We hire out small site machines to tilers, roofers and builders' merchants. Their crews carry bricks, tiles and sacks by hand where no ordinary forklift can go, so we want a remote-controlled tracked mini forklift.

1. Volume is 120 a year, at a build cost of about 4,500 euros each.
2. The maker is a steel fabrication shop. No piece may need tooling above 1,500 euros, and hand finishing is its scarcest labour.
3. On firm floors sloping up to 3 degrees, the forks carry 200 kg centred 300 mm ahead of their heel. They set it on a 750 mm high van floor, with the full lift taking 12 s at most.
4. Over rough ground and ramps of 10 degrees it carries 200 kg, which may be loaded by hand. On the forks, 50 kg is enough there.
5. The forks enter pallets whose openings run from 22 to 122 mm above the floor, either side of a 145 mm middle block.
6. With forks down and ready to travel, it measures at most 850 mm wide, 1.9 m high and 2.4 m long over everything.
7. It weighs no more than 400 kg, for our trailers.
8. It travels at 3 km/h or more and does two hours of mixed work per charge. It charges from our depots' 48 V chargers.
9. The operator walks beside it with a transmitter. Loss of radio must stop it, as must a button at the back and another near the forks. It must hold on a ramp without power.
10. A burst hose must not drop a load.
11. Loads are tied down with rope or straps.
12. It works in mud and stone dust. Our fitters change tracks and wheels with hand tools, using parts the trade stocks.

---

**1. What carries 200 kg ahead of the tracks**

I allow 356 kg for the machine, with its centre 216 mm ahead of mid-track. The last rollers stand 324 mm ahead. With the mast leaning 10 degrees back, the load hangs at 1,092 mm.

- A counterweight 600 mm behind mid-track would need (200 × 768 − 356 × 108) / 924 = 125 kg merely to balance. That makes 481 kg, over the limit.
- Instead, a 75 mm support wheel stands under each upright, level with the tracks' underside. With the forks raised and 3 degrees forward, the two wheels carry about 370 kg. Each is rated for 300 kg.

The wheels do not swivel, so the tracks steer the loaded machine about their axle. With the mast 10 degrees back, the wheels hang 18 mm clear until the load tips the machine about 3 degrees onto them.

**2. A mast that becomes the deck**

Support wheels do not suit rough ground. A fixed deck behind the mast would need a second panel and cover the batteries. So the mast folds 90 degrees back over the box. Its 946 x 702 mm backrest becomes a deck 566 mm high, centred 142 mm behind mid-track, and the wheels lift clear. Two sprung bolts lock the carriage. Eight rope hooks and four lashing rings take the ties.

The mast turns on a 25 mm C45 shaft through the rim. Each hinge lug carries about 9.5 kN, 11.5 mm outside the rim: 109 N m, or 73 MPa.

**3. Tilting**

A 50/30 x 300 cylinder stands in the nose and grips the mast 670 mm above the hinge. Folded, it lies over the 74 mm lane between the batteries, with its rod-side fitting and hose down in it.

- Needed: 1,962 N × 0.497 m = 975 N m for 200 kg, 10 degrees back.
- Available: 12.5 MPa × 1,257 mm² × 127 mm = 2,000 N m at the shortest arm, at either end of travel.

The forward line is relieved at 4 MPa, which cannot raise a full deck. The deck is therefore loaded and unloaded flat.

**4. Lifting**

A 40/25 x 425 ram pushes two pulleys, and leaf chains double its travel to 850 mm. With 800 mm, a pallet's feet would clear the van floor by only 4 mm. The barrel is only 515 mm long, so it stands wholly above the hinge.

- Needed: about 248 kg with the carriage, 2.43 kN.
- Available: 4.5 MPa × 1,257 mm² / 2 = 2.83 kN.
- At 80 mm/s the full lift takes 10.6 s.

The carriage runs on four rollers inside 60 x 40 x 4 channels, 625 mm apart in height. The load hangs 353 mm ahead of the chains, and its 693 N m puts about 0.55 kN on each roller. Acetal pads guide it sideways and are shimmed, because two weldments never match in width.

**5. Tracks and drives**

The belts are stock: 150 mm wide, 36 links of 72 mm. Each has a seven-tooth sprocket, a 1,000 W motor, a 25:1 hollow-shaft gearbox and a spring-applied brake.

- Needed on a 10 degree ramp with 556 kg: 5,450 N × (0.17 + 0.10 rolling) = 1.5 kN. With 44 kg of counterweight: 5,900 N × 0.27 = 1.6 kN.
- Available: 2 × 70 N m / 0.080 m = 1.75 kN, rated.
- Brakes: 2 × 4 N m × 25 / 0.080 m = 2.5 kN, against 0.9 kN of slope pull, or 1.0 kN with that counterweight.
- Speed: 120 rpm × 504 mm = 3.6 km/h.

The sprocket overhangs the balls of its flange bearing by 97 mm. Peak drive plus belt tension is at most 3.6 kN, so 350 N m. That gives 132 MPa in the 30 mm shaft. Even if all of it reached the 25 mm gearbox seat, it would give 229 MPa, and that step runs out at R5.

Rollers and idlers are one ductile iron casting, 1,440 a year from one cheap pattern. The guide groove stays as cast.

**6. Box and forks**

The box is 370 mm wide and leaves 15 mm to each belt. The tub is 3 mm sheet and the nose 5 mm. Three square tubes carry the track beams. The nose is bevelled at its foot so that, with the mast folded, the treads meet an obstacle first.

The blades are 80 x 40 x 4 tube at 270 mm centres, with 190 mm between them for the pallet's middle block. They hang on a 30 mm bar.

**7. Power, cables and hoses**

Four 12 V, 45 Ah lead-acid batteries hold 2.16 kWh. Lithium would be lighter but dearer, and whether the mass limit needs it stays open until the counterweight and housings are worked out.

The receiver's relay and both stop buttons lie in series in the coil supply. Opening any of them drops the contactor, closes the brakes and shuts the valves without the processor.

Hoses are DN6. The two tilt hoses sag between the batteries, which gives them slack for the fold. A counterbalance valve on the tilt cylinder, and burst valves at its rod port and at the ram, hold the load if a hose fails.

**8. Making 120 a year**

- Plates and sheet: laser-cut, folded where needed, and mostly welded in and powder coated. This needs no dedicated tools.
- Frames, ties, rails and forks: sawn tube, channel and flat bar, drilled in jigs where they have holes. The fork shanks and blades are also milled.
- Small lugs and plates are tumbled, which saves hand deburring. Only long pieces are broken by hand.
- Hooks, rings and rear guard: bent rod.
- Track wheels: sand cast, then turned.
- Shafts, pins, axle bushes, chain pulleys and guide rollers: turned, and zinc plated.
- Side and rest pads: turned from acetal rod.
- Control board: a printed circuit of our own.
- Rim holes are drilled in one jig, and the hinge lugs are welded on one gauge bar. The pivot shaft is turned 0.25 mm under size to take up what error remains.
- Bought: belts, drives, bearings, hydraulics, chains, support wheels, batteries, controller, radio and switches.

**9. Putting it together**

1. Weld and coat the chassis, mast, carriage, forks and yokes.
2. Fit the wheels, idler yokes, gearmotors, shafts and sprockets, then lever on the belts.
3. Pin the tilt cylinder in the nose.
4. Fit the batteries, power pack, rear wall fittings and electrics plate.
5. Hang the mast on its shaft and pin the cylinder to it.
6. Slide the carriage in from the top, then fit the stops, ram, crosshead and chains.
7. Connect the battery links and main fuse last.

For a belt change, the idler moves 37 mm forward once its clamp and tension screws are slackened. The cylinder's foot pin slides out over the gearmotors.

**10. Check against the brief**

1. Cost: not costed; parts and hours must be added up against the 4,500 euros before release. Lead-acid batteries, stock belts and one wheel casting serve it.
2. Tooling: not costed. The wheel pattern is the main item, and needs a quote within 1,500 euros. Hand finishing: long edges and the lashing rings' welds remain, and their hours have to be counted.
3. Forks: 200 kg and 850 / 80 = 10.6 s met by calculation. The fork face reaches 926 mm with the mast plumb. A pallet's feet hang 122 mm lower, at 804 mm, and clear the van floor by 54 mm. An 800 mm lift would leave them 4 mm, which is no working clearance once tyres and chains give. The higher lift costs a little of the tipping angle: forks up and 3 degrees forward, it tips at about 6 to 8 degrees, depending on the load's height, an estimate to be tested.
4. Rough ground: 200 kg on the deck: with 44 kg of counterweight the rated pull passes by under a tenth, on a guessed rolling drag, so 10 degree ramps are to be tested at the full 600 kg. 50 kg on the forks: missed when facing down a ramp. With the mast 10 degrees back, the centre lies within about 10 mm of the front rollers even on the level, so a 10 degree slope tips the machine onto its support wheels. There it must face uphill, or carry the load on the deck. A counterweight at the rear must keep it on its tracks; its mass has to be worked out, within the 44 kg left under the limit.
5. Pallets: met with the mast plumb, with 13 mm below the blades and 46 mm above.
6. Size: met, at 766 mm wide over the hooks, 1.69 m high, and 2.11 m long with the mast 10 degrees back.
7. Mass: 356 kg estimated without the counterweight and sealed housings, which must share the 44 kg left; to be weighed.
8. Speed: 3.6 km/h, met. Charging is at 48 V, but its line is fused at 10 A: the buyer must tell us the depot chargers' current, plug and battery type. Two hours allows 1.08 kW on average, less what lead-acid loses at that rate; to be tested.
9. Stops and brakes: met by layout, to be tested.
10. Burst hose: met by layout, to be tested.
11. Tie-downs: eight hooks and four rings are there, but their strength isn't shown. The pull of a tightened strap, and the bending it puts in their 10 mm rod, have to be worked out.
12. Service: met for belts, bearings and support wheels, which are stock parts. Missed for the track wheels and sprockets, which unbolt with hand tools but are our own parts. A question for the buyer: would our spares, kept at each depot, do? Mud and dust: the wheel bearings are sealed, but dust can fall into the open box, so this is missed without a cover. The folded mast dips into the box and rules out a flat lid, so the electrics and brakes must get sealed housings, with their cooling worked out.

Weak spots that stay open: the box has no lid, so rain reaches the electrics and the machine needs a cover until they are sealed. The support wheels clear rough ground by only 18 mm at 10 degrees back, so a 50 kg load must lean further, at an angle yet to be worked out. The 200 kg fork rating holds only on firm floors, which is all that the brief asks.

The model below still has no counterweight, and open electrics and brakes. Both hold up its release, and so do the costing, the tie-downs' strength and the buyer's answers on spares and chargers.

design.py (build123d, millimetres) builds the pieces and their assembly, and ends with product, the parts list, where each made piece names the folder of its shop programs. Its other words: bodies: what moves as one, the first standing still; joins: how the copies of a body hold; joints: a tree, each at 0 in the pose drawn; stops: copies that meet at the end of a range; loops: pins that close a linkage; couples: gears, screws, belts and cables; rolls: how it runs on the floor; cables: drawn only; order: each copy with the way it comes from, and how far; show: about six seconds of the product at work; along: threaded on before the wire is fixed; yearly: how many are made in a year; spec: the ratings, loads, sizes and flows of such a product; drives: what moves each axis; tools: tool points with their payload. Part 1 of 4:

FILE: design.py
"""Remote-controlled tracked mini forklift: a steel box on two rubber tracks, and a mast that tilts, folds and lifts two forks.

x is forward, y left, z up. Pieces of the mast are sized in its own frame: u forward from the back of the uprights,
y as before, w the height when the mast stands plumb. Where a piece has two copies, the right one comes first.
"""

import math
from functools import cache

from build123d import *


SIDES = (-1, 1)
BASE = (Align.CENTER, Align.CENTER, Align.MIN)
TOP = (Align.CENTER, Align.CENTER, Align.MAX)
M5_HOLE, M6_HOLE, M8_HOLE, M10_HOLE, M12_HOLE = 5.5, 6.6, 9, 11, 13
EDGE_BREAK, MITRE_BREAK = 0.3, 0.2  # on cut edges that a hand meets, where the piece is too long to tumble

# ---------------------------------------------------------------- box
BOX_HALF = 185
TUB_T = 3  # also the inside radius of its bends
TUB_REAR, TUB_FRONT = -595, 412
TUB_BOTTOM = 164
FLOOR = TUB_BOTTOM + TUB_T
RIM_BOTTOM = 400
TUB_HIGH = RIM_BOTTOM + 0.8 - TUB_BOTTOM  # its walls reach into the rim's rounded corner
RIM_TUBE = (30, 50, 3)  # tubes are width, height, wall
RIM_FRONT_TUBE = (50, 50, 3)
RIM_REAR, RIM_FRONT = -612, 620
RIM_Z = RIM_BOTTOM + RIM_TUBE[1] / 2
RIM_INSIDE = BOX_HALF - RIM_TUBE[0]
CAP_T = 3
WALL_T = 4
NOSE_T = 5  # also the inside radius of its bends
NOSE_HALF, NOSE_BOTTOM, NOSE_FRONT = 160, 135, 600
NOSE_REAR = TUB_FRONT + NOSE_T
NOSE_FOOT, NOSE_CHIN, NOSE_KNEE = 565, 155, 250  # its foot is set back inside the treads, so that the tracks meet a stair first
NOSE_SHAFT_HOLE, NOSE_BOLT_HOLE = 46, M10_HOLE
POST_TUBE = (40, 20, 2)
POST_X = (30, 170)
POST_LENGTH = RIM_BOTTOM - FLOOR - TUB_T
DRAIN_D, DRAIN_X = 10, (-250, 280)
LEDGE = (80, 50, 5)
LEDGE_X, LEDGE_TOP, LEDGE_PITCH = -540, 342, 60
GUARD_ROD, GUARD_WIDE, GUARD_REACH, GUARD_CORNER, GUARD_Z = 12, 220, 50, 25, 350  # meets a wall 17 before the stop button would
RING_X, RING_Z = (-385, 355), 427
RING_ROD, RING_WIDE, RING_DROP, RING_CORNER = 10, 60, 85, 15  # on the rod's centre line
RING_GAP = 0.5  # the ring is butt welded shut here, and dressed
KEEPER_T, KEEPER_WIDE, KEEPER_R, KEEPER_LEG = 3, 28, 5.5, 7

# ---------------------------------------------------------------- track units
TRACK_Y, TRACK_WIDE, TRACK_PITCH, TRACK_LINKS = 275, 150, 72, 36  # stock rubber track 150 x 72 x 36
BELT_T, BELT_CORD, BELT_MIDDLE, BELT_EDGE = 22, 12, 110, (2, 16)
TREAD_HIGH, TREAD_BAR, TREAD_STEM, TREAD_FROM = 13, (47, 21), (25, 53), 12.5
HORN_BASE, HORN_TIP, HORN_HIGH, HORN_WIDE, HORN_Y = 26, 12, 18, 10, 17
WINDOW_WIDE, WINDOW_INSIDE, WINDOW_WAIST, WINDOW_OUTSIDE = 23, 46, 28, 36  # its waist lies between two steel cores
WHEEL_D, WHEEL_WIDE = 120, 80
WHEEL_GROOVE_D, WHEEL_GROOVE_WIDE, WHEEL_GROOVE_R, WHEEL_DRAFT = 60, 52, 6, 8  # the groove stays as cast
WHEEL_DISH_D, WHEEL_DISH, WHEEL_BORE, WHEEL_EDGE = 96, 5, 41, 1.5
ROLLER_PITCH = 216
ROLLER_X = [ROLLER_PITCH * k for k in (-1.5, -0.5, 0.5, 1.5)]
ROLLER_Z = TREAD_HIGH + BELT_T + WHEEL_D / 2
UPPER_ROLLER = (-50, 232)
IDLER = (-534, 203)
SPROCKET = (495, 207)
SPROCKET_TEETH, SPROCKET_T = 7, 20
SPROCKET_R = SPROCKET_TEETH * TRACK_PITCH / (2 * math.pi)  # at the belt's cords
SPROCKET_ROOT = SPROCKET_R - BELT_CORD
TOOTH_WIDE, TOOTH_FLANK, TOOTH_REACH = WINDOW_WAIST - 1, 20, 8  # at the cords, where it bears on the cores; its angle; past the cords
BEARING_6204, BEARING_6202 = (20, 28.6, 47, 14), (15, 21.4, 35, 11)  # bore, inner ring, outside, width
OUTER_PRESS, INNER_SLIP, LEAD_IN = 0.02, 0.01, 0.5  # the outer rings turn and are pressed in; the inner ones stand, and slip on g6
AXLE_BOLT, AXLE_HOLE = 14, 14.5
BUSH_FLANGE_D, BUSH_BORE, BUSH_RELIEF_D = 27, 14.2, 19.5
WHEEL_FLOAT = 0.3  # at each inner ring: the bushes butt, so the bolt's pull never passes through the balls
BEARING_FACE = WHEEL_WIDE / 2 - WHEEL_DISH
BUSH_REACH, BUSH_JOURNAL = BEARING_FACE + WHEEL_FLOAT, BEARING_6204[0] - INNER_SLIP
BEAM_GAP = 44  # from the track's middle to each plate; welded 0.3 wider, and drawn in by the axle bolt at 70 N m
BUSH_FLANGE, BUSH_SEAT = BEAM_GAP - BUSH_REACH, BEARING_6204[3] + 2 * WHEEL_FLOAT
BEAM_T, BEAM_LENGTH, BEAM_BOTTOM = 6, 756, 68
STRIP = (26, 5)
STRIP_TOP = TUB_BOTTOM + STRIP[1]
CROSS_TUBE, CROSS_LENGTH = (40, 40, 3), 690
CROSS_X = [ROLLER_PITCH * k for k in (-1, 0, 1)]
CROSS_Z = TUB_BOTTOM - CROSS_TUBE[1] / 2
SILL_LENGTH = 350
BRACKET_FOOT, BRACKET_R = (-32, 42), 17
SADDLE, SADDLE_X = (50, 120, 5), (-345, -216)
GUIDE_TUBE, GUIDE_REAR, GUIDE_LENGTH, GUIDE_END_T = (60, 60, 4), -375, 185, 16
GUIDE_Z = STRIP_TOP + SADDLE[2] + GUIDE_TUBE[1] / 2
GUIDE_CLAMP_AT, GUIDE_CLAMP_HOLE = 55, 12.5
SLIDER_TUBE, SLIDER_LENGTH = (50, 50, 4), 221
YOKE_T, YOKE_REACH, YOKE_HIGH = 8, 70, 50
SLIDER_REAR = IDLER[0] + YOKE_REACH + YOKE_T
SLIDER_END = SLIDER_REAR + SLIDER_LENGTH + YOKE_T
TENSION_SCREW = 80  # set to 1 kN in the belt; takes up 19 more, and lets the idler go 37 forward for a new belt

# ---------------------------------------------------------------- track drives
GEAR_RATIO, MOTOR_TORQUE, MOTOR_RPM, GEAR_EFFICIENCY = 25, 3.18, 3000, 0.88
GEARBOX_WIDE, GEARBOX_BODY, GEARBOX_OFFSET, GEARBOX_FLANGE_AT = 112, 92, 50, 80
GEARBOX_Y = NOSE_HALF - NOSE_T - GEARBOX_WIDE / 2
MOTOR_FLANGE, MOTOR_FLANGE_T, MOTOR_BOLTS, MOTOR_D, MOTOR_LENGTH, MOTOR_SHAFT = 110, 12, 88, 100, 180, 14
MOTOR_FACE = SPROCKET[0] - GEARBOX_FLANGE_AT
MOTOR_Z = SPROCKET[1] + GEARBOX_OFFSET
BRAKE_D, BRAKE_LENGTH, BRAKE_PCD = 87, 42.3, 72
UCF_SIDE, UCF_BOLTS, UCF_FLANGE, UCF_HIGH = 108, 83, 14, 40.2  # flange bearing UCF206
GRUB = 5
GRUB_SCREWS = [Pos(0, 0, UCF_HIGH - 5) * Rot(0, 0, a) * Rot(0, 90, 0) for a in (120, 240)]
SHAFT_FIT = 0.02
SHAFT_FILLET, SHAFT_BLEND = 5, 4  # radius and length of the run-out from the gearbox's seat to the bearing's, where the track bends the shaft most
SHAFT_START, SHAFT_INNER_D, SHAFT_D, SHAFT_COLLAR_D = 47, 25, 30, 36
HUB_LENGTH, HUB_D, HUB_COLLAR_D = 60, 50, 56
HUB_START = TRACK_Y - HUB_LENGTH / 2
HUB_COLLAR = (HUB_LENGTH - SPROCKET_T) / 2
SHAFT_STEPS = [y - SHAFT_START for y in (NOSE_HALF - NOSE_T + SHAFT_BLEND, NOSE_HALF + UCF_HIGH, HUB_START, HUB_START + HUB_LENGTH - 1)]
KEY_WIDE, KEY_HIGH, KEY_LENGTH, KEY_SUNK, KEY_HUB = 8, 7, 40, 4, 3.3  # DIN 6885 A
KEY_SEATS = [(GEARBOX_Y - SHAFT_START, SHAFT_INNER_D), (TRACK_Y - SHAFT_START, SHAFT_D)]
SHAFT_TAP, SHAFT_DRILL = 24, 30
END_WASHER = (40, 10.5, 5)

# ---------------------------------------------------------------- mast
HINGE = (595, 430)
HINGE_U = -70
LEAN, LEAN_FORWARD, LEAN_BACK = 2.5, 8, 90
LIFT = 850  # a pallet's feet hang 122 below the fork face, and so clear a 750 van floor by 54
MAST_HALF = 346
CHANNEL = (60, 40, 4)  # open toward the middle
UPRIGHT_BOTTOM, UPRIGHT_TOP = 140, 1685
TIE_TUBE, TIE_MITRE, TIE_HALF = (40, 60, 4), 60, 305
HINGE_TIE, HINGE_TIE_HALF, HINGE_TIE_W = (30, 50, 4), 284, 397
HINGE_BLOCK, HINGE_BLOCK_LENGTH = (30, 180), 30  # a wedge that spreads the tie's twist along the upright
SCREW_WAY_D = 20  # lets the ram's screw through the tie's lower wall
RAM_TIE_W, HALF_TIE_W = 691, 1100
TIE_U = -TIE_TUBE[0] / 2
PIVOT_D, PIVOT_LENGTH, PIVOT_CROSS_HOLE, PIVOT_LEAD_IN = 25, 432, 8, 2
PIVOT_FIT = 0.25  # the jigs hold the rims' holes and the lugs' bores in line to 0.2
PIVOT_BUSH = (25, 32, 20, 39, 3.5)  # bore, outside, length, flange, flange thickness
HINGE_LUG_T, HINGE_LUG_R, HINGE_LUG_WRAP = 15, 27, 16
HINGE_LUG_Y = BOX_HALF + 0.5 + PIVOT_BUSH[4]
TOMMY_D = 6  # a bar through the shaft's end, laid level against the lug, finds the spring pin's hole
TOMMY_Y = HINGE_LUG_Y + HINGE_LUG_T + TOMMY_D / 2
SEAT_T, SEAT_REAR, SEAT_FRONT, SEAT_HALF = 10, -78, 5, 75
SEAT_W = RAM_TIE_W + TIE_TUBE[1] / 2
RAM_W = SEAT_W + SEAT_T
SPINE_T, SPINE_Y, SPINE_REAR, SPINE_R, SPINE_WINDOW = 8, 33, -60, 24, 28
COLLAR_T, COLLAR_REAR, COLLAR_FRONT = 15, -62, 15  # two of them carry the half ties' bending round the ram
COLLAR_W = [HALF_TIE_W - TIE_TUBE[1] / 2, HALF_TIE_W + TIE_TUBE[1] / 2 - COLLAR_T]
PAD_D, PAD_HIGH, PAD_FLOOR, PAD_HOLE, PAD_SINK, PAD_Y = 40, 10, 5, 4.5, 9, 170  # solid, to bear the cylinder's full pull on the rim
LOCK_Y, LOCK_W, LOCK_U, LOCK_BRACKET_T, LOCK_BRACKET_R = 110, 1171, -30, 20, 20
PLUNGER_D, PLUNGER_PITCH, PLUNGER_THREAD, PLUNGER_PIN, PLUNGER_TRAVEL = 20, 1.5, 33, 12, 12  # the deck locks' solenoid bolts
PLUNGER_HEX, PLUNGER_COIL, PLUNGER_KNOB = (24, 10), (36, 50), (20, 10)
HOOK_W, HOOK_U = (380, 734, 1036, 1338), 15
HOOK_ROD, HOOK_OUT, HOOK_BACK, HOOK_R = 10, 32, 36, 15
FOOT_Y, FOOT_WIDE, FOOT_PLATE_T, CHEEK_T = 327, 44, 6, 4
FOOT_TOP = UPRIGHT_BOTTOM - FOOT_PLATE_T
CASTOR, CASTOR_D, CASTOR_WIDE = (-14, 39.6), 75, 32  # level with the tracks' underside
CHEEK_FRONT, CHEEK_KNEE, CHEEK_HEEL, CHEEK_R = 56, (36, 76), (-4, 88), 23
FOOT_WEB_LENGTH = 54
STOP_T, STOP_PLAY = 20, 1
STOP_BLOCK = (CHANNEL[0] - 2 * CHANNEL[2] - STOP_PLAY, CHANNEL[1] - CHANNEL[2] - 2)
STOP_Y = MAST_HALF - CHANNEL[2] - STOP_PLAY - STOP_BLOCK[1] / 2
STOP_TAP, STOP_SCREW_HOLE = 20, 10.5
STOP_HOLE_AT = (MAST_HALF - STOP_Y, UPRIGHT_TOP - STOP_T / 2 - UPRIGHT_BOTTOM)
SENSOR_W = 1635  # the upper roller trips it some 10 before the stop
DOWN_SWITCH, SWITCH_GAP = (145, 1155), 5  # y, w: it faces the left lock lug when the carriage is down, clear of the rollers' play and the deck's sag
DOWN_SWITCH_D, DOWN_SWITCH_NUT = 18, (24, 4)  # M18 x 1
SWITCH_BRACKET, SWITCH_BRACKET_U, SWITCH_HOLE = (30, 4), -14, 18.5
CASE_Y, CASE_EARS, JUNCTION, INCLINOMETER = 107, 58, (30, 46, 22), (30, 46, 16)  # one behind each half tie
STATION, STATION_AT, STATION_SCREWS, STATION_GLAND = (68, 53), (-44, 266, 1200), (40, 54), (24, 13.5)  # the stop button on the mast
STOP_BRACKET_T = 6
LEAD_D, TRUNK_D, TRUNK_CLIP_D = 5, 10, 16
LEAD_SCREW_Y, TRUNK_CLIP_W, LEAD_CLIP_W = 338, (560, 880), (1260, 1480)  # clips up the left upright
HOSE_D, HOSE_BEND, HOSE_Y, HOSE_CLIP_W = 12, 75, -140, 678  # SAE 100R17 DN6, 21 MPa, which may be bent to R50
HOSE_SAG = 225  # the height of the tilt hoses' slack
NYLON_T, NYLON_SCREW = 1.2, 8  # a nylon clip's band, and from its bore to its screw

# ---------------------------------------------------------------- cylinders
TILT_BORE, TILT_ROD, TILT_STROKE, TILT_CLOSED, TILT_TUBE = 50, 30, 300, 505, 60
TILT_EYE, TILT_EYE_WIDE, TILT_NECK, TILT_BASE, TILT_PISTON, TILT_GLAND = 50, 30, 29, 22, 40, 73
TILT_PORTS, TILT_PORT_TOP = (55, 391), 40
# The stroke ends just past LEAN_FORWARD, and has 6 to spare with the mast on its rest pads. The foot pin slides out over the gearmotors.
TILT_FOOT, TILT_HEAD = (430, 328), (-90, HALF_TIE_W)  # x, z on the box; u, w on the mast
HOLDING_VALVE, HOLDING_VALVE_X, HOLDING_PORT = (50, 32, 36), 47, (33, 58)  # bolted on the cylinder's base port
BANJO_REACH, BANJO_AXIS, BANJO_TURN = 68, 9, 70  # turned so that the hoses stay under the rim, and over the floor in the fold
PIN_D, PIN_HOLE, PIN_END = 24.95, 25, 3  # the spines' holes are reamed H7 in line
FLOOR_LUG_T, FLOOR_LUG_R, FLOOR_LUG_Y, FLOOR_LUG_LEG, FLOOR_LUG_ARM = 10, 24, 16, 45, 35
FLOOR_LUG_NECK = (38, 14)  # from the pin, just outside the barrel's sweep
FLOOR_LUG_HOLE = 25.25  # drilled before welding, with play for the jig: no reamer reaches in between the walls
FOOT_PIN_GRIP, HEAD_PIN_GRIP = 2 * (FLOOR_LUG_Y + FLOOR_LUG_T) + 0.6, 2 * (SPINE_Y + SPINE_T) + 0.6
SPACER = (35, 25.3, SPINE_Y - TILT_EYE_WIDE / 2 - 0.5)
# Circlips: groove, slot, thickness, band, lug, plier hole, gap.
CLIP_25, CLIP_20, CLIP_15 = (23.9, 1.3, 1.2, 3, 4.4, 2, 4.2), (19, 1.3, 1.2, 2.6, 4, 2, 3.6), (14.3, 1.1, 1, 2.2, 3.6, 1.7, 3.3)  # DIN 471
CLIP_47, CLIP_35 = (49.5, 1.85, 1.75, 4.4, 6.4, 2.5, 7.3), (37, 1.6, 1.5, 3.4, 5.4, 2.5, 6.8)  # DIN 472
RAM_BORE, RAM_ROD, RAM_TUBE, RAM_LENGTH, RAM_PORT, RAM_FLAT = 40, 25, 50, 515, 30, 23
RAM_TURN = 11  # its port points at the hose's clip
CROSSHEAD_W, CROSSHEAD_D, CROSSHEAD_BODY, CROSSHEAD_SHOULDER_D, CROSSHEAD_SHOULDER, CROSSHEAD_HALF = 1287, 40, 40, 26, 48, 67
ROD_SEAT, SCREW_SEAT, SCREW_SEAT_D = -8, 16, 18  # from the crosshead's axis
PULLEY_D, PULLEY_FLANGE_D, PULLEY_FLANGE, PULLEY_WIDE, PULLEY_SHOULDER, PULLEY_BORE = 66, 80, 3.5, 23, 3, 41
CHAIN_D = 12  # leaf chain LH0822
CHAIN_R = (PULLEY_D + CHAIN_D) / 2
CHAIN_Y = CROSSHEAD_SHOULDER - PULLEY_SHOULDER + PULLEY_WIDE / 2
HOOD_T, HOOD_LENGTH, HOOD_SKIRT = 3, 140, 20  # the chain keeper
HOOD_GAP = (PULLEY_D / 2 + CHAIN_D) + 2  # from the crosshead's axis: 7 over the flanges, too little for a chain to leave
HOOD_WIDE, HOOD_HIGH = 2 * (HOOD_GAP + HOOD_T), HOOD_GAP + HOOD_T + HOOD_SKIRT
HOOD_SCREW_Y, HOOD_SPACER, HOOD_SEAT_D, HOOD_TAP = 27, (12, 6.4, 30), 14, (15, 19)
HOOD_SEAT = HOOD_GAP - HOOD_SPACER[2]
ANCHOR_RISE, ANCHOR_STUD, ANCHOR_HEAD = 14, 45, 28

# ---------------------------------------------------------------- carriage and forks
SIDE_T, SIDE_Y, SIDE_REAR, SIDE_FRONT, SIDE_STILE, SIDE_BOTTOM = 8, 295, 10, 58, 40, 110
RAIL_LENGTH = 2 * SIDE_Y
LIGHT_RAIL, HEEL_RAIL, CHAIN_RAIL = (20, 40, 2), (25, 40, 3), (30, 60, 3)
PANEL_T, PANEL_U, PANEL_BOTTOM, PANEL_TOP, PANEL_HALF, PANEL_FLANGE = 2, 64, 694, 1640, 351, 26
STACK_W, HEEL_W, CHAIN_RAIL_W = 546, 134, 731
LIGHT_RAILS = [(SIDE_FRONT - 10, STACK_W + 20), (SIDE_FRONT - 10, STACK_W + 60), (SIDE_FRONT - 30, STACK_W + 60), (PANEL_U - 10, 1180), (PANEL_U - 10, 1612)]
CHAIN_LUG_T, CHAIN_LUG_WIDE, CHAIN_LUG_NOSE = 10, 30, 13
CHAIN_LUG_W = CHAIN_RAIL_W + CHAIN_RAIL[1] / 2
LOCK_LUG, LOCK_LUG_U, LOCK_LUG_Y = (54, 70, 10), 33, 130  # 5 under the lock's pin, which covers 9 of it
GUIDE_ROLLER_D, GUIDE_ROLLER_WIDE, GUIDE_ROLLER_SHOULDER, GUIDE_ROLLER_BORE = 50, 18, 2, 30  # 2 of play in the channel
GUIDE_ROLLER_W = (UPRIGHT_BOTTOM + GUIDE_ROLLER_D / 2, UPRIGHT_TOP - STOP_T - LIFT - GUIDE_ROLLER_D / 2)
GUIDE_ROLLER_U = CHANNEL[0] / 2
STUB_SPIGOT_D, STUB_HOLE, STUB_SHOULDER_D, STUB_SHOULDER, STUB_LENGTH, STUB_SOCKET = 15, 15.2, 20, 14, 27.5, (8, 13)
SIDE_PAD = (14, 8.5, 8.08, 12)  # head, its thickness, stem, its length; the upright's web keeps it in
SHIM, SHIMS = (14, 8.1, 1), 2  # none to four under each pad take up 4 either way in the two weldments' widths
BAR_D, BAR_HOLE, BAR_AT, BAR_LENGTH, BAR_LOBE = 30, 31, (48, 521), 604, 22.5
BAR_LUG_T = 10
FORK_Y = 135
EYE_D, EYE_BORE, EYE_LENGTH = 44, 30.4, 80
SET_SCREW = (6, 8)
SHANK_TUBE, SHANK_U, SHANK_BOTTOM, SHANK_TOP = (30, 80, 4), 57, 44, 509  # a fillet weld fills the step under it
BLADE_TUBE, BLADE_BOTTOM, BLADE_TAPER = (40, 80, 4), 36, 95
BLADE_LENGTH = 668
TIP_T = 2
BLADE_RISE = BLADE_TUBE[0] - BLADE_TUBE[2]
BLADE_ANGLE = math.degrees(math.atan2(BLADE_RISE, BLADE_TAPER))
TIP_LENGTH = 96
HEEL_U = SHANK_U - SHANK_TUBE[0] / 2 - HEEL_RAIL[0] / 2
BUFFER, BUFFER_WAY_D = (25, 60, 55), 15

# ---------------------------------------------------------------- what the box holds
BATTERY, BATTERY_Y, BATTERY_GAP = (224, 120, 175), 97, 8  # room for their tolerance, swelling and cooling
TERMINAL, TERMINAL_HIGH, TERMINAL_TAP = (92, 38), 8, 12
LINK_T, LUG_REACH, FUSE_REACH, FUSE_HIGH = 3, 28, 38, 31
TRAY_T, TRAY_WIDE, TRAY_LIP, TRAY_LENGTH, TRAY_X = 2, 128, 22, 496, -62
BATTERY_X = [TRAY_X - s * (BATTERY[0] + BATTERY_GAP) / 2 for s in SIDES]
ROD_PITCH = 2 * (BATTERY[0] + BATTERY_GAP) + 8  # the M8 rods are also the batteries' end stops
RODS, ROD_HOLE = [(TRAY_X + a * ROD_PITCH / 2, s * BATTERY_Y) for s in SIDES for a in SIDES], 8.5
BATTERY_TOP = FLOOR + TRAY_T + BATTERY[2]
CLAMP_BAR = (30, 15, 3)
PACK_X, PACK_Y, PACK_Z, PACK_BOLTS = -400, 12, 255, 82
PACK_FEET = [(PACK_X + a * PACK_BOLTS / 2, PACK_Y) for a in SIDES]
CONTACTOR_AT, CONVERTER_AT, RESISTOR_AT = (-540, -100), (-540, -12), (-468, -110)
CONTACTOR_EARS, CONVERTER_EARS, RESISTOR_EARS, EAR_T = 64, 88, 64, 3
RESISTOR = (16, 50, 16)
FLOOR_SCREWS = ([(CONTACTOR_AT[0] + s * CONTACTOR_EARS / 2, CONTACTOR_AT[1]) for s in SIDES]
                + [(x, y + s * ears / 2) for (x, y), ears in ((CONVERTER_AT, CONVERTER_EARS), (RESISTOR_AT, RESISTOR_EARS)) for s in SIDES])
STOP_AT, ISOLATOR_AT, SOCKET_AT, GAUGE_AT, AERIAL_AT = (0, 300), (-100, 300), (100, 300), (100, 235), (50, 325)  # y, z in the rear wall
FUSES_AT, FUSE_HOLE, FUSE_DEEP, AERIAL_HOLE = [(-115, 255), (-85, 255)], 12.5, 34, 6.5
STOP_HOLE, PANEL_HOLE, PANEL_SCREWS = 22.5, 40.5, 54  # 22 mm pilot device to IEC 60947-5-1
WALL_SCREWS = [(y + s * PANEL_SCREWS / 2, z) for y, z in (ISOLATOR_AT, SOCKET_AT, GAUGE_AT) for s in SIDES]
PLATE, PLATE_X = (150, 304, 6), -505
PLATE_TOP = LEDGE_TOP + PLATE[2]
PLATE_SCREWS = [(LEDGE_X + a * LEDGE_PITCH / 2, s * 143) for s in SIDES for a in SIDES]
CONTROLLER, CONTROLLER_AT, CONTROLLER_EARS = (148, 150, 46), (-505, 47), (110, 162)
CONTROLLER_SCREWS = [(CONTROLLER_AT[0] + a * CONTROLLER_EARS[0] / 2, CONTROLLER_AT[1] + b * CONTROLLER_EARS[1] / 2) for a in SIDES for b in SIDES]
BOARD, BOARD_AT, BOARD_HOLES, STANDOFF = (110, 90, 1.6), (-522, -86), (100, 80), 8
BOARD_SCREWS = [(BOARD_AT[0] + a * BOARD_HOLES[0] / 2, BOARD_AT[1] + b * BOARD_HOLES[1] / 2) for a in SIDES for b in SIDES]
COILS = ("contactor", "locks", "left brake", "right brake", "pump", "raise", "lower", "tilt back", "tilt forward")
BOARD_PLUGS = {**{coil: (-40 + 10 * k, -38) for k, coil in enumerate(COILS)}, "stop": (-38, 37), "mast stop": (-28, 37), "radio stop": (-16.5, 37), "supply": (-5, 36),
               "mast": (8, 38), "pressure": (23, 38), "feedback": (33, 38), "receiver": (44.5, 14), "controller": (44.5, -4)}
RECEIVER, RECEIVER_AT, RECEIVER_EARS = (30, 76, 22), (-447, -96), 90
RECEIVER_SCREWS = [(RECEIVER_AT[0], RECEIVER_AT[1] + s * RECEIVER_EARS / 2) for s in SIDES]
CLIP_X = [-520 + 207 * k for k in range(5)]
CLIP_D, CLIP_Z, CLIP_SCREW, CLIP_WIDE, CLIP_T, CLIP_LINER = 22, 414, 16, 12, 0.8, 1.5
CLIP_AXIS = CLIP_D / 2 + CLIP_LINER + CLIP_T
RIVET_HOLE, RIVET_HEAD = 7, 0.6

HEX = {5: (8, 3.5, 4.7, 6.2), 6: (10, 4, 5.2, 7.4), 8: (13, 5.3, 6.8, 9.2), 10: (16, 6.4, 8.4, 11.3), 12: (18, 7.5, 10.8, 14.4), 14: (21, 8.8, 12.8, 17), 16: (24, 10, 14.8, 19.7)}  # flats, head, nut, lock nut
WASHERS = {10: (10.5, 20, 2), 14: (15, 28, 2.5)}


# ================================================================ places
def at(origin, z=(0, 0, 1), x=None):
    """A place: the piece's origin, and the ways that its z and x point."""
    return Plane(origin, x_dir=x or ((0, 1, 0) if abs(z[0]) > 0.9 else (1, 0, 0)), z_dir=z).location


def outward(s, x, y, z):
    """On side s, y from the middle, with the piece's z pointing away from the middle."""
    return at((x, s * y, z), (0, s, 0))


def on_edge(y, thickness, x=0, z=0):
    """A plate drawn in side view, standing with its mid-plane at y."""
    return at((x, y + thickness / 2, z), (0, -1, 0))


def across(x, y, z):
    """A plate drawn in front view, with its back at x."""
    return at((x, y, z), (1, 0, 0))


MAST = Pos(HINGE[0], 0, HINGE[1]) * Rot(0, LEAN, 0) * Pos(-HINGE_U, 0, -HINGE[1])


def point(place, x=0, y=0, z=0):
    return [round(v, 3) for v in (place * Pos(x, y, z)).position]


def way(place, x, y, z):
    return [round(v, 6) for v in (place * Pos(x, y, z)).position - place.position]


TILT_SPAN = Vector(point(MAST, TILT_HEAD[0], 0, TILT_HEAD[1])) - Vector(TILT_FOOT[0], 0, TILT_FOOT[1])
TILT_OUT = TILT_SPAN.length - TILT_CLOSED
TILT = Pos(TILT_FOOT[0], 0, TILT_FOOT[1]) * Rot(0, -math.degrees(math.atan2(TILT_SPAN.Z, TILT_SPAN.X)), 0)


# ================================================================ stock shapes
def tube_section(size):
    """A cold-formed tube: its outside corners have twice the wall as radius."""
    w, h, wall = size
    with BuildSketch() as section:
        RectangleRounded(w, h, 2 * wall)
        RectangleRounded(w - 2 * wall, h - 2 * wall, wall, mode=Mode.SUBTRACT)
    return section.sketch


def channel_section(size):
    """A channel with its back on the x axis."""
    w, h, wall = size
    with BuildSketch() as section:
        Rectangle(w, h, align=(Align.CENTER, Align.MIN))
        with Locations((0, wall)):
            Rectangle(w - 2 * wall, h, align=(Align.CENTER, Align.MIN), mode=Mode.SUBTRACT)
    return section.sketch


def folded_section(wide, high, t):
    """Sheet folded to a U, with an inside radius of one thickness."""
    with BuildSketch() as section:
        RectangleRounded(wide, 2 * high, 2 * t, align=(Align.CENTER, Align.MIN))
        with Locations((0, t)):
            RectangleRounded(wide - 2 * t, 2 * high, t, align=(Align.CENTER, Align.MIN), mode=Mode.SUBTRACT)
        Rectangle(wide, high, align=(Align.CENTER, Align.MIN), mode=Mode.INTERSECT)
    return section.sketch


def lug_outline(radius, left, right):
    """A round nose about the origin, with tangents to two corners."""
    def touch(corner, turn):
        angle = math.atan2(corner[1], corner[0]) + turn * math.acos(radius / math.hypot(*corner))
        return radius * math.cos(angle), radius * math.sin(angle)

    with BuildSketch() as outline:
        Polygon(touch(left, -1), left, right, touch(right, 1), align=None)
        Circle(radius)
    return outline.sketch


def sawn_tube(size, length, start=0, end=0):
    """A tube along z; start and end are the mitres of its cuts."""
    with BuildPart() as tube:
        with BuildSketch(Plane.XY.offset(-size[0])):
            add(tube_section(size))
        extrude(amount=length + 2 * size[0])
        for z, mitre, keep in ((0, start, Keep.TOP), (length, end, Keep.BOTTOM)):
            split(bisect_by=Plane((0, 0, z), z_dir=(-math.tan(math.radians(mitre)), 0, 1)), keep=keep)
    return tube.part


def flat_plate(length, width, thickness, corner=0):
    with BuildPart() as plate:
        with BuildSketch():
            if corner:
                RectangleRounded(length, width, corner)
            else:
                Rectangle(length, width)
        extrude(amount=thickness)
    return plate.part


def ring(outside, bore, length):
    with BuildPart() as part:
        Cylinder(outside / 2, length, align=BASE)
        Hole(bore / 2)
    return part.part


def rims(part, d, *heights):
    """The circular edges of diameter d at these heights."""
    return [e for e in part.edges().filter_by(GeomType.CIRCLE) if abs(e.radius - d / 2) < 0.004 and any(abs(e.arc_center.Z - z) < 0.004 and abs(e.center().Z - z) < 0.004 for z in heights)]


def cut_edges(part, axis, *ends):
    """The edges of the first (0) or last (-1) faces along an axis."""
    return list({e for end in ends for face in part.faces().group_by(axis)[end] for e in face.edges()})


def tapped_hole(d, pitch, thread, drill):
    """The room of a blind thread, down from z = 0, with its drill's point."""
    core = (d - pitch) / 2
    with BuildPart() as hole:
        with BuildSketch(Plane.XZ):
            Polygon((0, 0), (0, -drill - 0.6 * core), (core, -drill), (core, -thread), (d / 2, -thread), (d / 2, 0), align=None)
        revolve(axis=Axis.Z)
    return hole.part


# ================================================================ box
TUB_HOLES = {M5_HOLE: FLOOR_SCREWS, M8_HOLE: RODS, M10_HOLE: PACK_FEET, DRAIN_D: [(x, 0) for x in DRAIN_X]}


def make_tub():
    with BuildPart() as tub:
        with BuildSketch(Plane.YZ.offset(TUB_REAR)):
            add(folded_section(2 * BOX_HALF, TUB_HIGH, TUB_T))
        extrude(amount=TUB_FRONT - TUB_REAR)
        tops = tub.edges().filter_by(Axis.X).group_by(Axis.Z)[-1].sort_by(Axis.Y)
        chamfer([*cut_edges(tub, Axis.X, 0), tops[0], tops[-1]], EDGE_BREAK)
        for d, places in TUB_HOLES.items():
            with Locations(*places):
                Hole(d / 2)
    return tub.part


def make_rear_wall():
    with BuildPart() as wall:
        with BuildSketch() as outline:
            Rectangle(2 * (BOX_HALF - TUB_T), RIM_BOTTOM - FLOOR, align=(Align.CENTER, Align.MIN))
            chamfer(outline.vertices().group_by(Axis.Y)[0], TUB_T)
        extrude(amount=WALL_T)
        for d, places in ((STOP_HOLE, [STOP_AT]), (PANEL_HOLE, [ISOLATOR_AT, SOCKET_AT, GAUGE_AT]), (4, WALL_SCREWS), (AERIAL_HOLE, [AERIAL_AT]), (FUSE_HOLE, FUSES_AT)):
            with Locations(*[(y, z - FLOOR) for y, z in places]):
                Hole(d / 2)
    return wall.part


def make_bulkhead():
    with BuildPart() as bulkhead:
        with BuildSketch() as outline:
            Rectangle(2 * BOX_HALF, RIM_BOTTOM - NOSE_BOTTOM, align=(Align.CENTER, Align.MIN))
            chamfer(outline.vertices().group_by(Axis.Y)[0], BOX_HALF - NOSE_HALF)
            with Locations((0, FLOOR - NOSE_BOTTOM)):
                RectangleRounded(2 * (NOSE_HALF - NOSE_T), RIM_BOTTOM, NOSE_T, align=(Align.CENTER, Align.MIN), mode=Mode.SUBTRACT)
        extrude(amount=NOSE_T)
    return bulkhead.part


NOSE_SLOPE = math.atan2(NOSE_FRONT - NOSE_FOOT, NOSE_KNEE - NOSE_CHIN)


def nose_bevel():
    """What is cut from the foot of each side, seen from the right; the origin is the nose's rear lower corner."""
    foot, front, chin, knee = NOSE_FOOT - NOSE_REAR, NOSE_FRONT - NOSE_REAR, NOSE_CHIN - NOSE_BOTTOM, NOSE_KNEE - NOSE_BOTTOM
    with BuildSketch() as bevel:
        Polygon((foot, 0), (front + 5, 0), (front + 5, knee + 5), (front, knee + 5), (front, knee), (foot, chin), align=None)
        fillet(bevel.vertices().sort_by_distance((front, knee))[0], 2 * TUB_T)
    return bevel.sketch


def make_nose():
    with BuildPart() as nose:
        with BuildSketch(Plane.YZ):
            add(folded_section(2 * NOSE_HALF, RIM_BOTTOM - NOSE_BOTTOM, NOSE_T))
        extrude(amount=NOSE_FRONT - NOSE_REAR)
        with BuildSketch(Plane.XZ):
            add(nose_bevel())
        extrude(amount=NOSE_HALF, both=True, mode=Mode.SUBTRACT)
        with Locations(Plane((SPROCKET[0] - NOSE_REAR, 0, SPROCKET[1] - NOSE_BOTTOM), (1, 0, 0), (0, -1, 0))):
            Hole(NOSE_SHAFT_HOLE / 2)
            with GridLocations(UCF_BOLTS, UCF_BOLTS, 2, 2):
                Hole(NOSE_BOLT_HOLE / 2)
        with Locations(((NOSE_FRONT - NOSE_REAR) / 2, 0)):
            Hole(DRAIN_D / 2)
    return nose.part


def make_front_wall():
    """Bent twice, to follow the nose."""
    back, chin, knee, top = NOSE_FOOT - NOSE_FRONT, NOSE_CHIN - NOSE_BOTTOM, NOSE_KNEE - NOSE_BOTTOM, RIM_BOTTOM - NOSE_BOTTOM
    shift = TUB_T * math.tan(NOSE_SLOPE / 2)
    inner, outer = [(knee, 0), (chin - shift, back + TUB_T)], [(chin, back), (knee - shift, TUB_T)]
    with BuildPart() as wall:
        with BuildSketch(Plane.YZ) as section:
            Polygon((0, back), outer[0], inner[0], (top, 0), (top, TUB_T), outer[1], inner[1], (0, back + TUB_T), align=None)
            for corners, radius in ((inner, TUB_T), (outer, 2 * TUB_T)):
                fillet([section.vertices().sort_by_distance(corner)[0] for corner in corners], radius)
        extrude(amount=NOSE_HALF, both=True)
        fillet(wall.edges().filter_by(Axis.Z).group_by(Axis.Y)[0], 2 * NOSE_T)
        levels = wall.edges().filter_by(Axis.X).group_by(Axis.Y)
        chamfer(levels[0] + levels[-1], EDGE_BREAK)  # all round: it runs on from the foot up both sides
    return wall.part


def make_rear_guard():
    half = GUARD_WIDE / 2
    with BuildPart() as guard:
        with BuildLine() as path:
            FilletPolyline((-half, 0), (-half, GUARD_REACH), (half, GUARD_REACH), (half, 0), radius=GUARD_CORNER)
        with BuildSketch(Plane.XZ):
            with Locations((-half, 0)):
                Circle(GUARD_ROD / 2)
        sweep(path=path.line)
    return guard.part


RIM_START = RIM_REAR + RIM_TUBE[0] / 2
RIM_Y = BOX_HALF - RIM_TUBE[0] / 2


def rim_side(s):
    with BuildPart() as rim:
        add(sawn_tube(RIM_TUBE, RIM_FRONT - RIM_START, start=-45 * s))
        with Locations(Location((0, HINGE[1] - RIM_Z, HINGE[0] - RIM_START), (0, 90, 0))):
            Hole(PIVOT_D / 2)
    return rim.part


def make_right_rim():
    return rim_side(-1)


def make_left_rim():
    with BuildPart() as rim:
        add(rim_side(1))
        with Locations(*[Location((-RIM_TUBE[0] / 2, CLIP_Z + CLIP_SCREW - RIM_Z, x - RIM_START), (0, -90, 0)) for x in CLIP_X]):
            Hole(RIVET_HOLE / 2, 2 * RIM_TUBE[2])
    return rim.part


def make_rear_rim():
    return sawn_tube(RIM_TUBE, 2 * RIM_Y, start=45, end=-45)


def make_front_rim():
    with BuildPart() as rim:
        add(sawn_tube(RIM_FRONT_TUBE, 2 * RIM_INSIDE))
        with Locations(Location((0, RIM_Z - HINGE[1], RIM_INSIDE), (0, 90, 0))):
            Hole(PIVOT_CROSS_HOLE / 2)
    return rim.part


def make_rim_cap():
    return flat_plate(*RIM_TUBE[:2], CAP_T, 2 * RIM_TUBE[2])


def make_post():
    return sawn_tube(POST_TUBE, POST_LENGTH)


LEDGE_Y = BOX_HALF - TUB_T - LEDGE[1] / 2
LEDGE_HOLES = [(x - LEDGE_X, y - LEDGE_Y) for x, y in PLATE_SCREWS if y > 0]


def make_ledge():
    with BuildPart() as ledge:
        add(flat_plate(*LEDGE))
        with Locations(*LEDGE_HOLES):
            Hole(2.5)  # M5
    return ledge.part


def make_floor_lug():
    """Its leg stands in the corner of nose and bulkhead, and its arm carries the cylinder's thrust to the front rim, which holds the hinge."""
    rear, front, rim = (x - TILT_FOOT[0] for x in (NOSE_REAR, NOSE_FRONT, RIM_FRONT - RIM_FRONT_TUBE[0] + 2 * RIM_FRONT_TUBE[2]))
    sole, lip, top = (z - TILT_FOOT[1] for z in (NOSE_BOTTOM + NOSE_T, FLOOR, RIM_BOTTOM))
    crook = (rear + FLOOR_LUG_LEG + 5, -FLOOR_LUG_ARM)
    with BuildPart() as lug:
        with BuildSketch() as outline:
            add(lug_outline(FLOOR_LUG_R, (rear, lip), FLOOR_LUG_NECK))
            Polygon((rear, lip), (rear, sole), (rear + FLOOR_LUG_LEG, sole), crook, (front, top - FLOOR_LUG_ARM), (front, top), (rim, top), FLOOR_LUG_NECK, align=None)
            fillet(outline.vertices().sort_by_distance(crook)[0], 30)
        extrude(amount=FLOOR_LUG_T)
        Hole(FLOOR_LUG_HOLE / 2)
    return lug.part


def make_lashing_ring():
    """A D of rod; its ends meet inside the keeper, and it swings about x."""
    half, bow = RING_WIDE / 2, RING_WIDE / 2 - RING_DROP
    with BuildPart() as loop:
        with BuildLine() as path:
            FilletPolyline((RING_GAP / 2, 0), (half, 0), (half, bow), radius=RING_CORNER)
            ThreePointArc((half, bow), (0, -RING_DROP), (-half, bow))
            FilletPolyline((-half, bow), (-half, 0), (-RING_GAP / 2, 0), radius=RING_CORNER)
        with BuildSketch(Plane.YZ.offset(RING_GAP / 2)):
            Circle(RING_ROD / 2)
        sweep(path=path.line)
    return loop.part


def make_ring_keeper():
    with BuildPart() as keeper:
        with BuildSketch(Plane.YZ):
            for r, mode in ((KEEPER_R + KEEPER_T, Mode.ADD), (KEEPER_R, Mode.SUBTRACT)):
                Circle(r, mode=mode)
                Rectangle(2 * r, KEEPER_LEG + 5, align=(Align.CENTER, Align.MAX), mode=mode)
            with Locations((0, -KEEPER_LEG)):
                Rectangle(30, 30, align=(Align.CENTER, Align.MAX), mode=Mode.SUBTRACT)
        extrude(amount=KEEPER_WIDE / 2, both=True)
    return keeper.part


# ================================================================ track units
def make_cross_tube():
    with BuildPart() as tube:
        add(sawn_tube(CROSS_TUBE, CROSS_LENGTH))
        chamfer(cut_edges(tube, Axis.Z, 0, -1), EDGE_BREAK)
    return tube.part


def make_sill():
    return sawn_tube(CROSS_TUBE, SILL_LENGTH)


def make_beam_web():
    with BuildPart() as web:
        with BuildSketch() as outline:
            with Locations((0, BEAM_BOTTOM - ROLLER_Z)):
                Rectangle(BEAM_LENGTH, TUB_BOTTOM - BEAM_BOTTOM, align=(Align.CENTER, Align.MIN))
            fillet(outline.vertices().group_by(Axis.Y)[0], 5)
            with Locations(*[(x, TUB_BOTTOM - ROLLER_Z) for x in CROSS_X]):
                RectangleRounded(CROSS_TUBE[0] + 0.4, 2 * CROSS_TUBE[1], CROSS_TUBE[2], mode=Mode.SUBTRACT)
        extrude(amount=BEAM_T)
        chamfer(cut_edges(web, Axis.Z, 0, -1), EDGE_BREAK)
        with Locations(*[(x, 0) for x in ROLLER_X]):
            Hole(AXLE_HOLE / 2)
    return web.part


def make_beam_strip():
    return flat_plate(*STRIP, BEAM_LENGTH)


def make_roller_bracket():
    with BuildPart() as bracket:
        extrude(lug_outline(BRACKET_R, *[(x, STRIP_TOP - UPPER_ROLLER[1]) for x in BRACKET_FOOT]), BEAM_T)
        Hole(AXLE_HOLE / 2)
    return bracket.part


def make_saddle():
    return flat_plate(*SADDLE, 3)


def make_idler_guide():
    with BuildPart() as guide:
        add(sawn_tube(GUIDE_TUBE, GUIDE_LENGTH))
        with Locations(Location((0, GUIDE_TUBE[1] / 2, GUIDE_CLAMP_AT), (-90, 0, 0))):
            Hole(GUIDE_CLAMP_HOLE / 2, 2 * GUIDE_TUBE[2])
    return guide.part


def make_guide_end():
    with BuildPart() as end:
        add(flat_plate(*GUIDE_TUBE[:2], GUIDE_END_T, 2 * GUIDE_TUBE[2]))
        Hole(8)  # M16
    return end.part


def make_slider():
    return sawn_tube(SLIDER_TUBE, SLIDER_LENGTH)


def make_slider_end():
    return flat_plate(SLIDER_TUBE[0] - 4, SLIDER_TUBE[1] - 4, YOKE_T, 6)


def make_yoke_back():
    return flat_plate(2 * (BEAM_GAP + BEAM_T), YOKE_HIGH, YOKE_T)


def make_yoke_arm():
    with BuildPart() as arm:
        with BuildSketch():
            Circle(YOKE_HIGH / 2)
            Rectangle(YOKE_REACH, YOKE_HIGH, align=(Align.MIN, Align.CENTER))
        extrude(amount=BEAM_T)
        Hole(AXLE_HOLE / 2)
    return arm.part


WHEEL_SEAT_D = BEARING_6204[2] - OUTER_PRESS


def wheel_groove():
    """The room of the track's horns, about z; its walls have draft."""
    root, half, top = WHEEL_GROOVE_D / 2, WHEEL_GROOVE_WIDE / 2, WHEEL_D / 2 + 10
    low, high = (half + (r - WHEEL_D / 2) * math.tan(math.radians(WHEEL_DRAFT)) for r in (root, top))
    with BuildPart() as groove:
        with BuildSketch(Plane.XZ) as section:
            Polygon((root, -low), (top, -high), (top, high), (root, low), align=None)
            fillet(section.vertices().group_by(Axis.X)[0], WHEEL_GROOVE_R)
        revolve(axis=Axis.Z)
    return groove.part


def make_track_wheel():
    half = WHEEL_WIDE / 2
    with BuildPart() as wheel:
        Cylinder(WHEEL_D / 2, WHEEL_WIDE)
        chamfer(rims(wheel, WHEEL_D, -half, half), WHEEL_EDGE)
        add(wheel_groove(), mode=Mode.SUBTRACT)
        Hole(WHEEL_BORE / 2)
        with Locations(Plane.XY.offset(half), Plane.YX.offset(half)):
            Hole(WHEEL_DISH_D / 2, WHEEL_DISH)
            Hole(WHEEL_SEAT_D / 2, WHEEL_DISH + BEARING_6204[3])  # seat of a 6204
        chamfer(rims(wheel, WHEEL_SEAT_D, -BEARING_FACE, BEARING_FACE), LEAD_IN)
    return wheel.part


def make_axle_bush():
    with BuildPart() as bush:
        Cylinder(BUSH_FLANGE_D / 2, BUSH_FLANGE, align=BASE)
        Cylinder(BUSH_RELIEF_D / 2, BUSH_REACH, align=TOP)
        Cylinder(BUSH_JOURNAL / 2, BUSH_SEAT, align=TOP)
        with Locations((0, 0, -BUSH_SEAT)):
            Cone(BUSH_RELIEF_D / 2, BUSH_JOURNAL / 2, 2 * LEAD_IN, align=TOP)
        Hole(BUSH_BORE / 2)
        chamfer(rims(bush, BUSH_RELIEF_D, -BUSH_REACH), LEAD_IN)
    return bush.part


def belt_loop(offset):
    """Arcs round the wheels, offset from the belt's inside: centre, radius, first and last angle, anticlockwise in side view."""
    wheels = [(SPROCKET, SPROCKET_ROOT), *[(c, WHEEL_D / 2) for c in (UPPER_ROLLER, IDLER, (ROLLER_X[0], ROLLER_Z), (ROLLER_X[-1], ROLLER_Z))]]
    normals = [math.degrees(math.atan2(b[1] - a[1], b[0] - a[0]) - math.acos((ra - rb) / math.dist(a, b))) for (a, ra), (b, rb) in zip(wheels, wheels[1:] + wheels[:1])]
    return [(Vector(*c), r + offset, normals[k - 1], normals[k - 1] + (normals[k] - normals[k - 1]) % 360) for k, (c, r) in enumerate(wheels)]


def polar(r, degrees):
    return Vector(r, 0).rotate(Axis.Z, degrees)


def belt_face(offset):
    arcs = belt_loop(offset)
    with BuildSketch() as face:
        with BuildLine():
            for (c, r, first, last), (c2, r2, first2, _) in zip(arcs, arcs[1:] + arcs[:1]):
                CenterArc(c, r, first, last - first)
                Line(c + polar(r, last), c2 + polar(r2, first2))
        make_face()
    return face.sketch


def belt_runs():
    """Each arc of the cord line with its length, and the length of the straight after it."""
    arcs = belt_loop(BELT_CORD)
    return [((c, r, first, last), math.radians(last - first) * r, (c2 + polar(r2, first2) - c - polar(r, last)).length) for (c, r, first, last), (c2, r2, first2, _) in zip(arcs, arcs[1:] + arcs[:1])]


BELT_LENGTH = sum(arc + line for _, arc, line in belt_runs())


def link_place(link):
    """On the belt's inside, so many pitches from the sprocket's nose: x along the belt, y across, z outward."""
    runs = belt_runs()
    s = (link * BELT_LENGTH / TRACK_LINKS + math.radians(-runs[0][0][2] % 360) * runs[0][0][1]) % BELT_LENGTH
    for (c, r, first, last), arc, line in runs:
        if s <= arc + line:
            angle = first + math.degrees(min(s, arc) / r)
            return Plane(c + polar(r - BELT_CORD, angle) + polar(max(s - arc, 0), angle + 90), polar(1, angle + 90), polar(1, angle)).location
        s -= arc + line

def make_track():
    with BuildPart() as link:
        with BuildSketch(Plane.XY.offset(BELT_CORD)):
            with Locations((0, TREAD_FROM)):
                Rectangle(*TREAD_BAR, align=(Align.CENTER, Align.MIN))
                Rectangle(*TREAD_STEM, align=(Align.CENTER, Align.MIN))
        extrude(amount=BELT_T + TREAD_HIGH - BELT_CORD, taper=10)
        with BuildSketch(Plane.XZ.offset(-HORN_Y)):
            Polygon((-HORN_TIP / 2, -HORN_HIGH), (HORN_TIP / 2, -HORN_HIGH), (HORN_BASE / 2, 2), (-HORN_BASE / 2, 2), align=None)
        extrude(amount=HORN_WIDE / 2, both=True)
        mirror(about=Plane.XZ)
    flank = [(WINDOW_INSIDE / 2, -4), (WINDOW_INSIDE / 2, 0), (WINDOW_WAIST / 2, BELT_CORD), (WINDOW_OUTSIDE / 2, BELT_T), (WINDOW_OUTSIDE / 2, BELT_T + 1)]
    with BuildPart() as window:
        with BuildSketch(Plane.XZ):
            Polygon(*flank, *[(-x, z) for x, z in reversed(flank)], align=None)
        extrude(amount=WINDOW_WIDE / 2, both=True)
    with BuildPart() as track:
        extrude(belt_face(BELT_T) - belt_face(0), BELT_MIDDLE / 2, both=True)
        extrude(belt_face(BELT_EDGE[1]) - belt_face(BELT_EDGE[0]), TRACK_WIDE / 2, both=True)
        with Locations(*[link_place(k + 0.5) for k in range(TRACK_LINKS)]):
            add(link.part)
        with Locations(*[link_place(k) for k in range(TRACK_LINKS)]):
            add(window.part, mode=Mode.SUBTRACT)
        extrude(belt_face(BELT_T + TREAD_HIGH + 10) - belt_face(BELT_T + TREAD_HIGH), TRACK_WIDE / 2, both=True, mode=Mode.SUBTRACT)
    return track.part


# ================================================================ track drives
def make_sprocket():
    foot, tip = SPROCKET_ROOT - 5, SPROCKET_R + TOOTH_REACH
    low, high = (TOOTH_WIDE / 2 + (SPROCKET_R - r) * math.tan(math.radians(TOOTH_FLANK)) for r in (foot, tip))
    with BuildPart() as sprocket:
        with BuildSketch() as outline:
            Circle(SPROCKET_ROOT)
            with PolarLocations(0, SPROCKET_TEETH):
                Polygon((foot, -low), (tip, -high), (tip, high), (foot, low), align=None)
            fillet([v for v in outline.vertices() if math.hypot(v.X, v.Y) > tip], 4)
        extrude(amount=SPROCKET_T)
        Hole((HUB_D + 0.4) / 2)
    return sprocket.part


def make_sprocket_hub():
    with BuildPart() as hub:
        Cylinder(HUB_D / 2, HUB_LENGTH, align=BASE)
        Cylinder(HUB_COLLAR_D / 2, HUB_COLLAR, align=BASE)
        Hole(SHAFT_D / 2)  # 30 H7
        chamfer(rims(hub, HUB_D, HUB_LENGTH) + rims(hub, SHAFT_D, 0, HUB_LENGTH), 1)
        Box(SHAFT_D / 2 + KEY_HUB, KEY_WIDE, HUB_LENGTH, align=(Align.MIN, Align.CENTER, Align.MIN), mode=Mode.SUBTRACT)
    return hub.part


SHAFT_SIZES = (SHAFT_INNER_D - SHAFT_FIT, SHAFT_D - SHAFT_FIT, SHAFT_COLLAR_D, SHAFT_D - SHAFT_FIT)


def make_drive_shaft():
    with BuildPart() as shaft:
        for d, start, end in zip(SHAFT_SIZES, [0] + SHAFT_STEPS, SHAFT_STEPS):
            with Locations((0, 0, start)):
                Cylinder(d / 2, end - start, align=BASE)
        chamfer(rims(shaft, SHAFT_SIZES[0], 0) + rims(shaft, SHAFT_SIZES[1], SHAFT_STEPS[0], SHAFT_STEPS[3]), LEAD_IN)
        with BuildSketch(Plane.XZ):
            with BuildLine():
                foot, top = (SHAFT_SIZES[0] / 2, SHAFT_STEPS[0] - SHAFT_BLEND), (SHAFT_SIZES[1] / 2 - LEAD_IN, SHAFT_STEPS[0])
                RadiusArc(foot, top, SHAFT_FILLET)
                Polyline(top, (0, top[1]), (0, foot[1]), foot)
            make_face()
        revolve(axis=Axis.Z)
        for z, d in KEY_SEATS:
            with BuildSketch(Plane((d / 2 - KEY_SUNK, 0, z), (0, 0, 1), (1, 0, 0))):
                SlotOverall(KEY_LENGTH, KEY_WIDE)
            extrude(amount=KEY_HIGH, mode=Mode.SUBTRACT)
        with Locations((0, 0, SHAFT_STEPS[3])):
            add(tapped_hole(10, 1.5, SHAFT_TAP, SHAFT_DRILL), mode=Mode.SUBTRACT)
    return shaft.part


def make_end_washer():
    return ring(*END_WASHER)


def make_key():
    with BuildPart() as key:
        with BuildSketch():
            SlotOverall(KEY_LENGTH, KEY_WIDE)
        extrude(amount=KEY_HIGH)
        chamfer(key.edges().group_by(Axis.Z)[-1], 0.3)
    return key.part


GEARBOX_INPUT = Plane((-GEARBOX_FLANGE_AT, GEARBOX_OFFSET, 0), (0, 1, 0), (1, 0, 0))


def make_gearbox_case():
    """The output turns about z; the input lies along x, above it."""
    with BuildPart() as case:
        with BuildSketch():
            with Locations((0, 12)):
                RectangleRounded(136, 144, 22)
        extrude(amount=GEARBOX_BODY / 2, both=True)
        with BuildSketch():
            RectangleRounded(UCF_SIDE, UCF_SIDE, 12)
        extrude(amount=GEARBOX_WIDE / 2, both=True)
        with BuildSketch(GEARBOX_INPUT):
            RectangleRounded(MOTOR_FLANGE, MOTOR_FLANGE, 10)
        extrude(amount=MOTOR_FLANGE_T)
        with Locations(GEARBOX_INPUT):
            Cylinder(32, 36, align=BASE)
            Cylinder(35, 4, align=BASE, mode=Mode.SUBTRACT)  # the motor's pilot
            Cylinder(12.55, 134.05, align=BASE, mode=Mode.SUBTRACT)
            with Locations((0, 0, 24)):
                Cylinder(18.05, 12.1, mode=Mode.SUBTRACT)  # the input's bearing
            with GridLocations(MOTOR_BOLTS, MOTOR_BOLTS, 2, 2):
                Cylinder(4, MOTOR_FLANGE_T + 4, align=BASE, mode=Mode.SUBTRACT)
        Cylinder(48, 56, mode=Mode.SUBTRACT)  # the oil bath
        Hole(20.05)
        with Locations(Plane.XY.offset(GEARBOX_WIDE / 2), Plane.YX.offset(GEARBOX_WIDE / 2)):
            with GridLocations(UCF_BOLTS, UCF_BOLTS, 2, 2):
                Hole(5, 24)
    return case.part


def make_gearbox_output():
    with BuildPart() as output:
        Cylinder(20, GEARBOX_WIDE)
        Cylinder(25, 55.9)
        Cylinder(37, 24)
        Hole(SHAFT_INNER_D / 2)
        Box(SHAFT_INNER_D / 2 + KEY_HUB, KEY_WIDE, GEARBOX_WIDE, align=(Align.MIN, Align.CENTER, Align.CENTER), mode=Mode.SUBTRACT)
    return output.part


def make_gearbox_input():
    with BuildPart() as quill:
        with Locations(GEARBOX_INPUT.offset(5)):
            Cylinder(12.5, 129, align=BASE)
            with Locations((0, 0, 19)):
                Cylinder(18, 12)
            Cylinder(MOTOR_SHAFT / 2, 30, align=BASE, mode=Mode.SUBTRACT)
            Box(MOTOR_SHAFT / 2 + 2.3, 5, 30, align=(Align.MIN, Align.CENTER, Align.MIN), mode=Mode.SUBTRACT)
    return quill.part


def make_motor_stator():
    """The flange's face is z = 0, and the body lies behind it."""
    with BuildPart() as motor:
        with BuildSketch():
            RectangleRounded(MOTOR_FLANGE, MOTOR_FLANGE, 10)
        extrude(amount=-MOTOR_FLANGE_T)
        Cylinder(MOTOR_D / 2, MOTOR_LENGTH, align=TOP)
        Cylinder(34.98, 3, align=BASE)
        with Locations((0, 0, -30)):
            with PolarLocations(MOTOR_D / 2, 16):
                Box(8, 7, MOTOR_LENGTH - 60, align=TOP, mode=Mode.SUBTRACT)  # cooling ribs
            Cylinder(26, MOTOR_LENGTH - 60, align=TOP, mode=Mode.SUBTRACT)
        with Locations((MOTOR_D / 2, 0, 18 - MOTOR_LENGTH)):
            Box(28, 40, 22)  # lead box
        Hole(8.55)
        with GridLocations(MOTOR_BOLTS, MOTOR_BOLTS, 2, 2):
            Hole(4.5)
        with Locations(Plane.XY.offset(-MOTOR_LENGTH)):
            with PolarLocations(BRAKE_PCD / 2, 3):
                Cylinder(2, 12, align=BASE, mode=Mode.SUBTRACT)
    return motor.part


def make_motor_rotor():
    with BuildPart() as rotor:
        Cylinder(8.5, MOTOR_LENGTH, align=TOP)
        with Locations((0, 0, -30.5)):
            Cylinder(25.5, MOTOR_LENGTH - 61, align=TOP)
        for start, length, key in ((0, 32, 19), (-MOTOR_LENGTH - 26, 26, -MOTOR_LENGTH - 15)):
            with Locations((0, 0, start)):
                Cylinder(MOTOR_SHAFT / 2 - 0.01, length, align=BASE)
            with Locations((0, 0, key)):
                Box(MOTOR_SHAFT / 2 + 2, 4.98, 16, align=(Align.MIN, Align.CENTER, Align.CENTER))
    return rotor.part


def make_brake_body():
    with BuildPart() as body:
        Cylinder(BRAKE_D / 2, BRAKE_LENGTH, align=BASE)
        chamfer(body.edges().group_by(Axis.Z)[-1], 0.9)
        with Locations((0, 0, 6)):
            Cylinder(BRAKE_D / 2, 6.4, align=BASE, mode=Mode.SUBTRACT)  # the disc runs here
        with PolarLocations(BRAKE_PCD / 2, 3):
            Cylinder(4, 18, align=BASE)
            Hole(2.15)
        Hole(12.5)
    return body.part


def make_brake_disc():
    with BuildPart() as disc:
        with Locations((0, 0, 6.2)):
            Cylinder(31, 6, align=BASE)
            Cylinder(12, 18, align=BASE)
            Box(MOTOR_SHAFT / 2 + 2.3, 5, 18, align=(Align.MIN, Align.CENTER, Align.MIN), mode=Mode.SUBTRACT)
        Hole(MOTOR_SHAFT / 2)
    return disc.part


def make_flange_bearing():
    with BuildPart() as housing:
        with BuildSketch():
            RectangleRounded(UCF_SIDE, UCF_SIDE, (UCF_SIDE - UCF_BOLTS) / 2)
        extrude(amount=UCF_FLANGE)
        fillet(housing.edges().group_by(Axis.Z)[-1], 1.5)
        with Locations((0, 0, UCF_FLANGE)):
            Cone(39.5, 37, 17, align=BASE)
        with Locations(Location((0, 0, 23.5), (0, 90, 0))):
            Cylinder(3.5, 46, align=BASE)  # grease nipple
        Cylinder(45, 5, align=BASE, mode=Mode.SUBTRACT)
        with Locations((0, 0, 31)):
            CounterBoreHole(19.9, 31, 3.5)
        with GridLocations(UCF_BOLTS, UCF_BOLTS, 2, 2):
            Hole(6)
    return housing.part


def make_flange_bearing_insert():
    with BuildPart() as insert:
        with Locations((0, 0, UCF_HIGH)):
            Cylinder(19.85, 38.1, align=TOP)
        Hole(SHAFT_D / 2)
        with Locations(*GRUB_SCREWS):
            Cylinder(3, SHAFT_D, align=BASE, mode=Mode.SUBTRACT)  # M6
    return insert.part
